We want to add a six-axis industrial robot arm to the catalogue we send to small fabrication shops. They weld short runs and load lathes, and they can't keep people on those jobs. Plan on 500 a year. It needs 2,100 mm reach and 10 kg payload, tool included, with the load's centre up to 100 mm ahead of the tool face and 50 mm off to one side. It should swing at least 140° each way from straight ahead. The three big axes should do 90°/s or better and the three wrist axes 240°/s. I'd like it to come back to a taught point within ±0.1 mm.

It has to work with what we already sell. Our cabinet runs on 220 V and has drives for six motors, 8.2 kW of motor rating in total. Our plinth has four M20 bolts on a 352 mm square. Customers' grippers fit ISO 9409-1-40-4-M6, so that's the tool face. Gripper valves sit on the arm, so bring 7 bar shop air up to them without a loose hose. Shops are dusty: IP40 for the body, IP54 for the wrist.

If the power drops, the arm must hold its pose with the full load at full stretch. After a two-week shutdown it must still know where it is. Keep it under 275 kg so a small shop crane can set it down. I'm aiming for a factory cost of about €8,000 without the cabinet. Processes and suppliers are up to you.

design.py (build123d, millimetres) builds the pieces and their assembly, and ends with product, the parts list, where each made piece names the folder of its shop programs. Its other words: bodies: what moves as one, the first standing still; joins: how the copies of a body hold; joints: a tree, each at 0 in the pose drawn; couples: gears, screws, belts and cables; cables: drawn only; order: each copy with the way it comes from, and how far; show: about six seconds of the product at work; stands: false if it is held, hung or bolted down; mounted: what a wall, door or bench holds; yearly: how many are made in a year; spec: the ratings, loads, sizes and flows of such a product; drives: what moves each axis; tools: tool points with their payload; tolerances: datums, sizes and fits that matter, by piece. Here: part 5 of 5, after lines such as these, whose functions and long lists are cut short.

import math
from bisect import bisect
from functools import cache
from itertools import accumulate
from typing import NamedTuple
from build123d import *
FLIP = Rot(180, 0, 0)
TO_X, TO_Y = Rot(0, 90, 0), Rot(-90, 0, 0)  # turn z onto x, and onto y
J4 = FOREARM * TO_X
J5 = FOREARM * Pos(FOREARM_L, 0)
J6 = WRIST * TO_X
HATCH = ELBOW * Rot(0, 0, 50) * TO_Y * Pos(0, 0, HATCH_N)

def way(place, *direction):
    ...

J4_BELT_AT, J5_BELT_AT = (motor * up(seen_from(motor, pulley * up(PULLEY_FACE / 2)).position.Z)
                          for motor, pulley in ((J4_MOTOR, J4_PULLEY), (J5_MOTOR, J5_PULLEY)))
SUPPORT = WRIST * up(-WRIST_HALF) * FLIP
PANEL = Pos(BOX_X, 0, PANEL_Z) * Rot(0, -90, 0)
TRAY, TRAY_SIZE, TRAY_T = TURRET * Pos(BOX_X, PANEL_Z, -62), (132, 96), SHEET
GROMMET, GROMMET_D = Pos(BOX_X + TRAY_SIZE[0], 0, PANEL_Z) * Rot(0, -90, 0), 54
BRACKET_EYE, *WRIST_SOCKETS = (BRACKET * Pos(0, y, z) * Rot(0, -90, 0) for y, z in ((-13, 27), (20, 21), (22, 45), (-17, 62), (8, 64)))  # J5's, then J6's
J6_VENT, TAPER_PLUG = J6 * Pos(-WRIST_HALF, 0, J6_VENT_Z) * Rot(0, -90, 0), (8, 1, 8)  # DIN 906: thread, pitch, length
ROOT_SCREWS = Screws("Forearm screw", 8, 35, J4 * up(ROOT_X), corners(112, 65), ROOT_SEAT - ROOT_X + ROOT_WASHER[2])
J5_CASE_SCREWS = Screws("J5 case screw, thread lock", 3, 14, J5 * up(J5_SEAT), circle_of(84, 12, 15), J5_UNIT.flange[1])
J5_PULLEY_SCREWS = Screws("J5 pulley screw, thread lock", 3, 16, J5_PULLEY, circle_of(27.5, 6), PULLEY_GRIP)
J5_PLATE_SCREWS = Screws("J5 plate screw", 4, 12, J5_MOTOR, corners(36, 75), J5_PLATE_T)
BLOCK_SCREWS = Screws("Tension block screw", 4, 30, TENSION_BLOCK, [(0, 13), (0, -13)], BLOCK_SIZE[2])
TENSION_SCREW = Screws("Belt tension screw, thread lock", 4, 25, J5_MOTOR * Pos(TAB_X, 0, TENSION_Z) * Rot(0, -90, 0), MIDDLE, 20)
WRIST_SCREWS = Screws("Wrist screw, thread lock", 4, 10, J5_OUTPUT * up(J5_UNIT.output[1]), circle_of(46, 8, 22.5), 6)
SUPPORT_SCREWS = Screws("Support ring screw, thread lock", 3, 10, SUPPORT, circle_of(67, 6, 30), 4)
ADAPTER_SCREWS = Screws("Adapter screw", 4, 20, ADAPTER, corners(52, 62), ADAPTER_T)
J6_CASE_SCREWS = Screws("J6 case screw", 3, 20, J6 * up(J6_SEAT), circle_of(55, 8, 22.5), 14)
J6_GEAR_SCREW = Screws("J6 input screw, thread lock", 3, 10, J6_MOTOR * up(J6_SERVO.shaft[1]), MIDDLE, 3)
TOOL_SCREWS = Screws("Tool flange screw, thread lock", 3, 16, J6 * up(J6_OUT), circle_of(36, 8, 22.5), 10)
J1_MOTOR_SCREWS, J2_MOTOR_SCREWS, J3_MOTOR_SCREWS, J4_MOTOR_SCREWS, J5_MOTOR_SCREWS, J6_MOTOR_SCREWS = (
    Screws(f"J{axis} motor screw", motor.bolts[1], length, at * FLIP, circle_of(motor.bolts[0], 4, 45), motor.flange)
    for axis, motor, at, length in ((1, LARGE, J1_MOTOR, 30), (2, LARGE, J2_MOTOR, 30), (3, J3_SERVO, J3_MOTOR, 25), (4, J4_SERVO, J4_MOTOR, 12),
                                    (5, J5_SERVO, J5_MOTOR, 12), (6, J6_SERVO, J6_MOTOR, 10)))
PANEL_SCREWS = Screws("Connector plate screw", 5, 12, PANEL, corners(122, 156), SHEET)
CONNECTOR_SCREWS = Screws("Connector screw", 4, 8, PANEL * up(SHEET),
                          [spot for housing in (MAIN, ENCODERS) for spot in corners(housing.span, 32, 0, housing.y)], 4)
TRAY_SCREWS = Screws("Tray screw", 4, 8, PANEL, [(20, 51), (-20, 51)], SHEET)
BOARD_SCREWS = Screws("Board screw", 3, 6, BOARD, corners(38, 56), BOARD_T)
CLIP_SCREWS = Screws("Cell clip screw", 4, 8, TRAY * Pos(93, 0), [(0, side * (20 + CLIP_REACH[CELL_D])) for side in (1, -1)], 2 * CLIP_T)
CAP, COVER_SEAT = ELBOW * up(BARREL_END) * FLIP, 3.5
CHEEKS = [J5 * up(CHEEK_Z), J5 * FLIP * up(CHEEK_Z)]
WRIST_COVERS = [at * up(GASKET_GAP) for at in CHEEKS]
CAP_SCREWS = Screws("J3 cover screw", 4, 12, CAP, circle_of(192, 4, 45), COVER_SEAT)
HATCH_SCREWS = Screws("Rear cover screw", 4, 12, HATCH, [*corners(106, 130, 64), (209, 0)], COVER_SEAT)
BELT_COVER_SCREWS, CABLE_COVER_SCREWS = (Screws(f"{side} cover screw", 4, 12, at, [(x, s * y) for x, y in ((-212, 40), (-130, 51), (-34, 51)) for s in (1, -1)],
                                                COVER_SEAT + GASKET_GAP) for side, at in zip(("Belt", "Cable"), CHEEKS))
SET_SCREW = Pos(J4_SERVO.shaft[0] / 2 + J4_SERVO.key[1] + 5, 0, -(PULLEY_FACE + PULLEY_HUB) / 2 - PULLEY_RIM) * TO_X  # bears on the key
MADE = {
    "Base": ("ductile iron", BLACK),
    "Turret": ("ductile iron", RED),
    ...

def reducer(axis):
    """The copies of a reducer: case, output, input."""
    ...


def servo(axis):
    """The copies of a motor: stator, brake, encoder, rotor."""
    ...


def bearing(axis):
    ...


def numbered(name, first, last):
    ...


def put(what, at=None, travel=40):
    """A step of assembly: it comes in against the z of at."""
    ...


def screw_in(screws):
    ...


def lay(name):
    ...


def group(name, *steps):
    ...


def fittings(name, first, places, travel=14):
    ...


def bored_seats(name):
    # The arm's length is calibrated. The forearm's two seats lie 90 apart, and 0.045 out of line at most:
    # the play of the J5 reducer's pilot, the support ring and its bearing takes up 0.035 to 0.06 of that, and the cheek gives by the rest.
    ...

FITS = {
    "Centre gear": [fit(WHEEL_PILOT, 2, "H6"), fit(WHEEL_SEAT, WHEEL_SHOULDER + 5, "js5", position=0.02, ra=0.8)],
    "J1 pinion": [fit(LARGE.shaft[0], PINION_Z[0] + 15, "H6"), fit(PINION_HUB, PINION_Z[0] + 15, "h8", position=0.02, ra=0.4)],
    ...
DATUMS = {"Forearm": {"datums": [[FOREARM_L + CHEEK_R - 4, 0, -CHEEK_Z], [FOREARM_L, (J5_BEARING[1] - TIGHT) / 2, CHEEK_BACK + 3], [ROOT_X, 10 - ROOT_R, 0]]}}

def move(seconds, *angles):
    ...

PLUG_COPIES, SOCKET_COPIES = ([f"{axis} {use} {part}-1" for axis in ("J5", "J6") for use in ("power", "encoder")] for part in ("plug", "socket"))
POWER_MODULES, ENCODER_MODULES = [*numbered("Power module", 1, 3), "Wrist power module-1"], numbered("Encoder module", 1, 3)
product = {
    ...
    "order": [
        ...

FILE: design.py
        group("J5 motor", put(servo("J5")), put("J5 motor plate-1", J5), screw_in(J5_MOTOR_SCREWS), put("J5 motor pulley-1", J5),
              put("Pulley set screw, thread lock-2", J5_BELT_AT * SET_SCREW, 20)),
        group("J6 gearing", put(reducer("J6")[:2]), lay("J6 case O-ring-1")),
        group("J6 unit", put("J6 adapter-1"), put("Adapter O-ring-1", J6 * FLIP), put(servo("J6"), J6 * FLIP), screw_in(J6_MOTOR_SCREWS),
              put("J6 input seal-1", J6), put("J6 vent screw, thread sealant-1", J6_VENT, 10),
              put("J6 reducer input-1", J6), screw_in(J6_GEAR_SCREW), put("@J6 gearing", J6), screw_in(J6_CASE_SCREWS)),
        # The J5 case screws are run in snug, and drawn tight once the bearing in the other cheek has centred the wrist.
        group("forearm", put("Forearm-1"), put(reducer("J5"), J5, 60), screw_in(J5_CASE_SCREWS),
              {"put": ["Wrist body-1"], "path": [way(J5, 0, 0, -4), way(J5, 130, 0, 0)]}, screw_in(WRIST_SCREWS),
              put("J5 support ring-1", SUPPORT, 60), screw_in(SUPPORT_SCREWS), put(bearing("J5"), SUPPORT), put("J5 circlip-1", SUPPORT),
              put("@J6 unit", J6, 120), screw_in(ADAPTER_SCREWS), put("Port O-ring-3", J6), put("Tool flange-1", J6), screw_in(TOOL_SCREWS),
              put("Taper plug-5", J6), put("Wrist grommet-1", SUPPORT), {"put": ["Forearm grommet-1"], "path": [way(J5, 95, 0), way(J5, 0, 0, 130)]},
              put("J5 driven pulley-1", J5), screw_in(J5_PULLEY_SCREWS), put("@J5 motor", J5, 130), lay("J5 belt-1"),
              put("Tension block-1", J5), screw_in(BLOCK_SCREWS), screw_in(TENSION_SCREW), screw_in(J5_PLATE_SCREWS)),
        put("@forearm", J4, 60),
        *({"put": [f"Forearm {part}-{k + 1}"], "path": [way(J4, 0, 0, out), way(J4, x, 0)]}
          for part, out in (("washer", 3), ("screw", 40)) for k, (x, _) in enumerate(ROOT_SCREWS.spots)),
        put("Bracket grommet-1", BRACKET_EYE, 20), put(PLUG_COPIES, BRACKET_EYE, 15),
        *(group(f"cell {k}", put(f"Cell clip-{k}"), put(f"Backup cell-{k}", TO_X, 60)) for k in (1, 2)),
        group("connector panel", put("Connector plate-1"), put(["Main connector-1", "Encoder connector-1"], PANEL), screw_in(CONNECTOR_SCREWS),
              put("Air fitting-1", PANEL), put("Battery tray-1", PANEL * FLIP), screw_in(TRAY_SCREWS),
              put(numbered("Board standoff", 1, 4), TRAY, 10), put("Battery board-1", TRAY, 20), screw_in(BOARD_SCREWS),
              put("@cell 1", TRAY), put("@cell 2", TRAY), screw_in(CLIP_SCREWS),
              *(put(module, PANEL * FLIP, 30) for module in POWER_MODULES + ENCODER_MODULES), put("Harness grommet-1", GROMMET, 20)),
        put("@connector panel", PANEL, 150), screw_in(PANEL_SCREWS),
        put("J3 motor cover-1", CAP, 80), screw_in(CAP_SCREWS), put("Elbow rear cover-1", HATCH), screw_in(HATCH_SCREWS),
        *fittings("Wrist gasket", 1, CHEEKS), put("Wrist cover-1", WRIST_COVERS[0]), screw_in(BELT_COVER_SCREWS), put("Wrist cover-2", WRIST_COVERS[1]),
        screw_in(CABLE_COVER_SCREWS),
    ],
    "show": [move(1.5, -70, -45, -15, 0, -120, 0), move(0.6, -70, -62, -12, 0, -106, 90), move(0.6, -70, -35, -10, 0, -135, 90),
             move(1.8, 90, -30, -5, 90, -30, -90), move(0.9, 90, -60, -14, 0, -106, -180), move(1.4, 0, 0, 0, 0, 0, 0)],
    # Seats that are cut from two sides take their zero from a bore of the first side.
    # The J1 gears' centres so hold 0.06 either way: their backlash is 0.12 to 0.20, and 0.05 at least with the play of both pilots.
    "tolerances": {name: {"general": "ISO 2768-mK", **DATUMS.get(name, {}), "features": features}
                   for name in MADE if (features := bored_seats(name) + FITS.get(name, []))},
    "stands": False,
    "mounted": ["Base-1"],
    # The watts are those of the six motors together.
    # IP40 holds for the body; the wrist is sealed for IP54 from the forearm's grommet on
    "spec": {"grams": 230000, "volts": 220, "watts": 8200, "ip": 40, "mates": [["Tool flange-1", "PCD 40"]]},
}
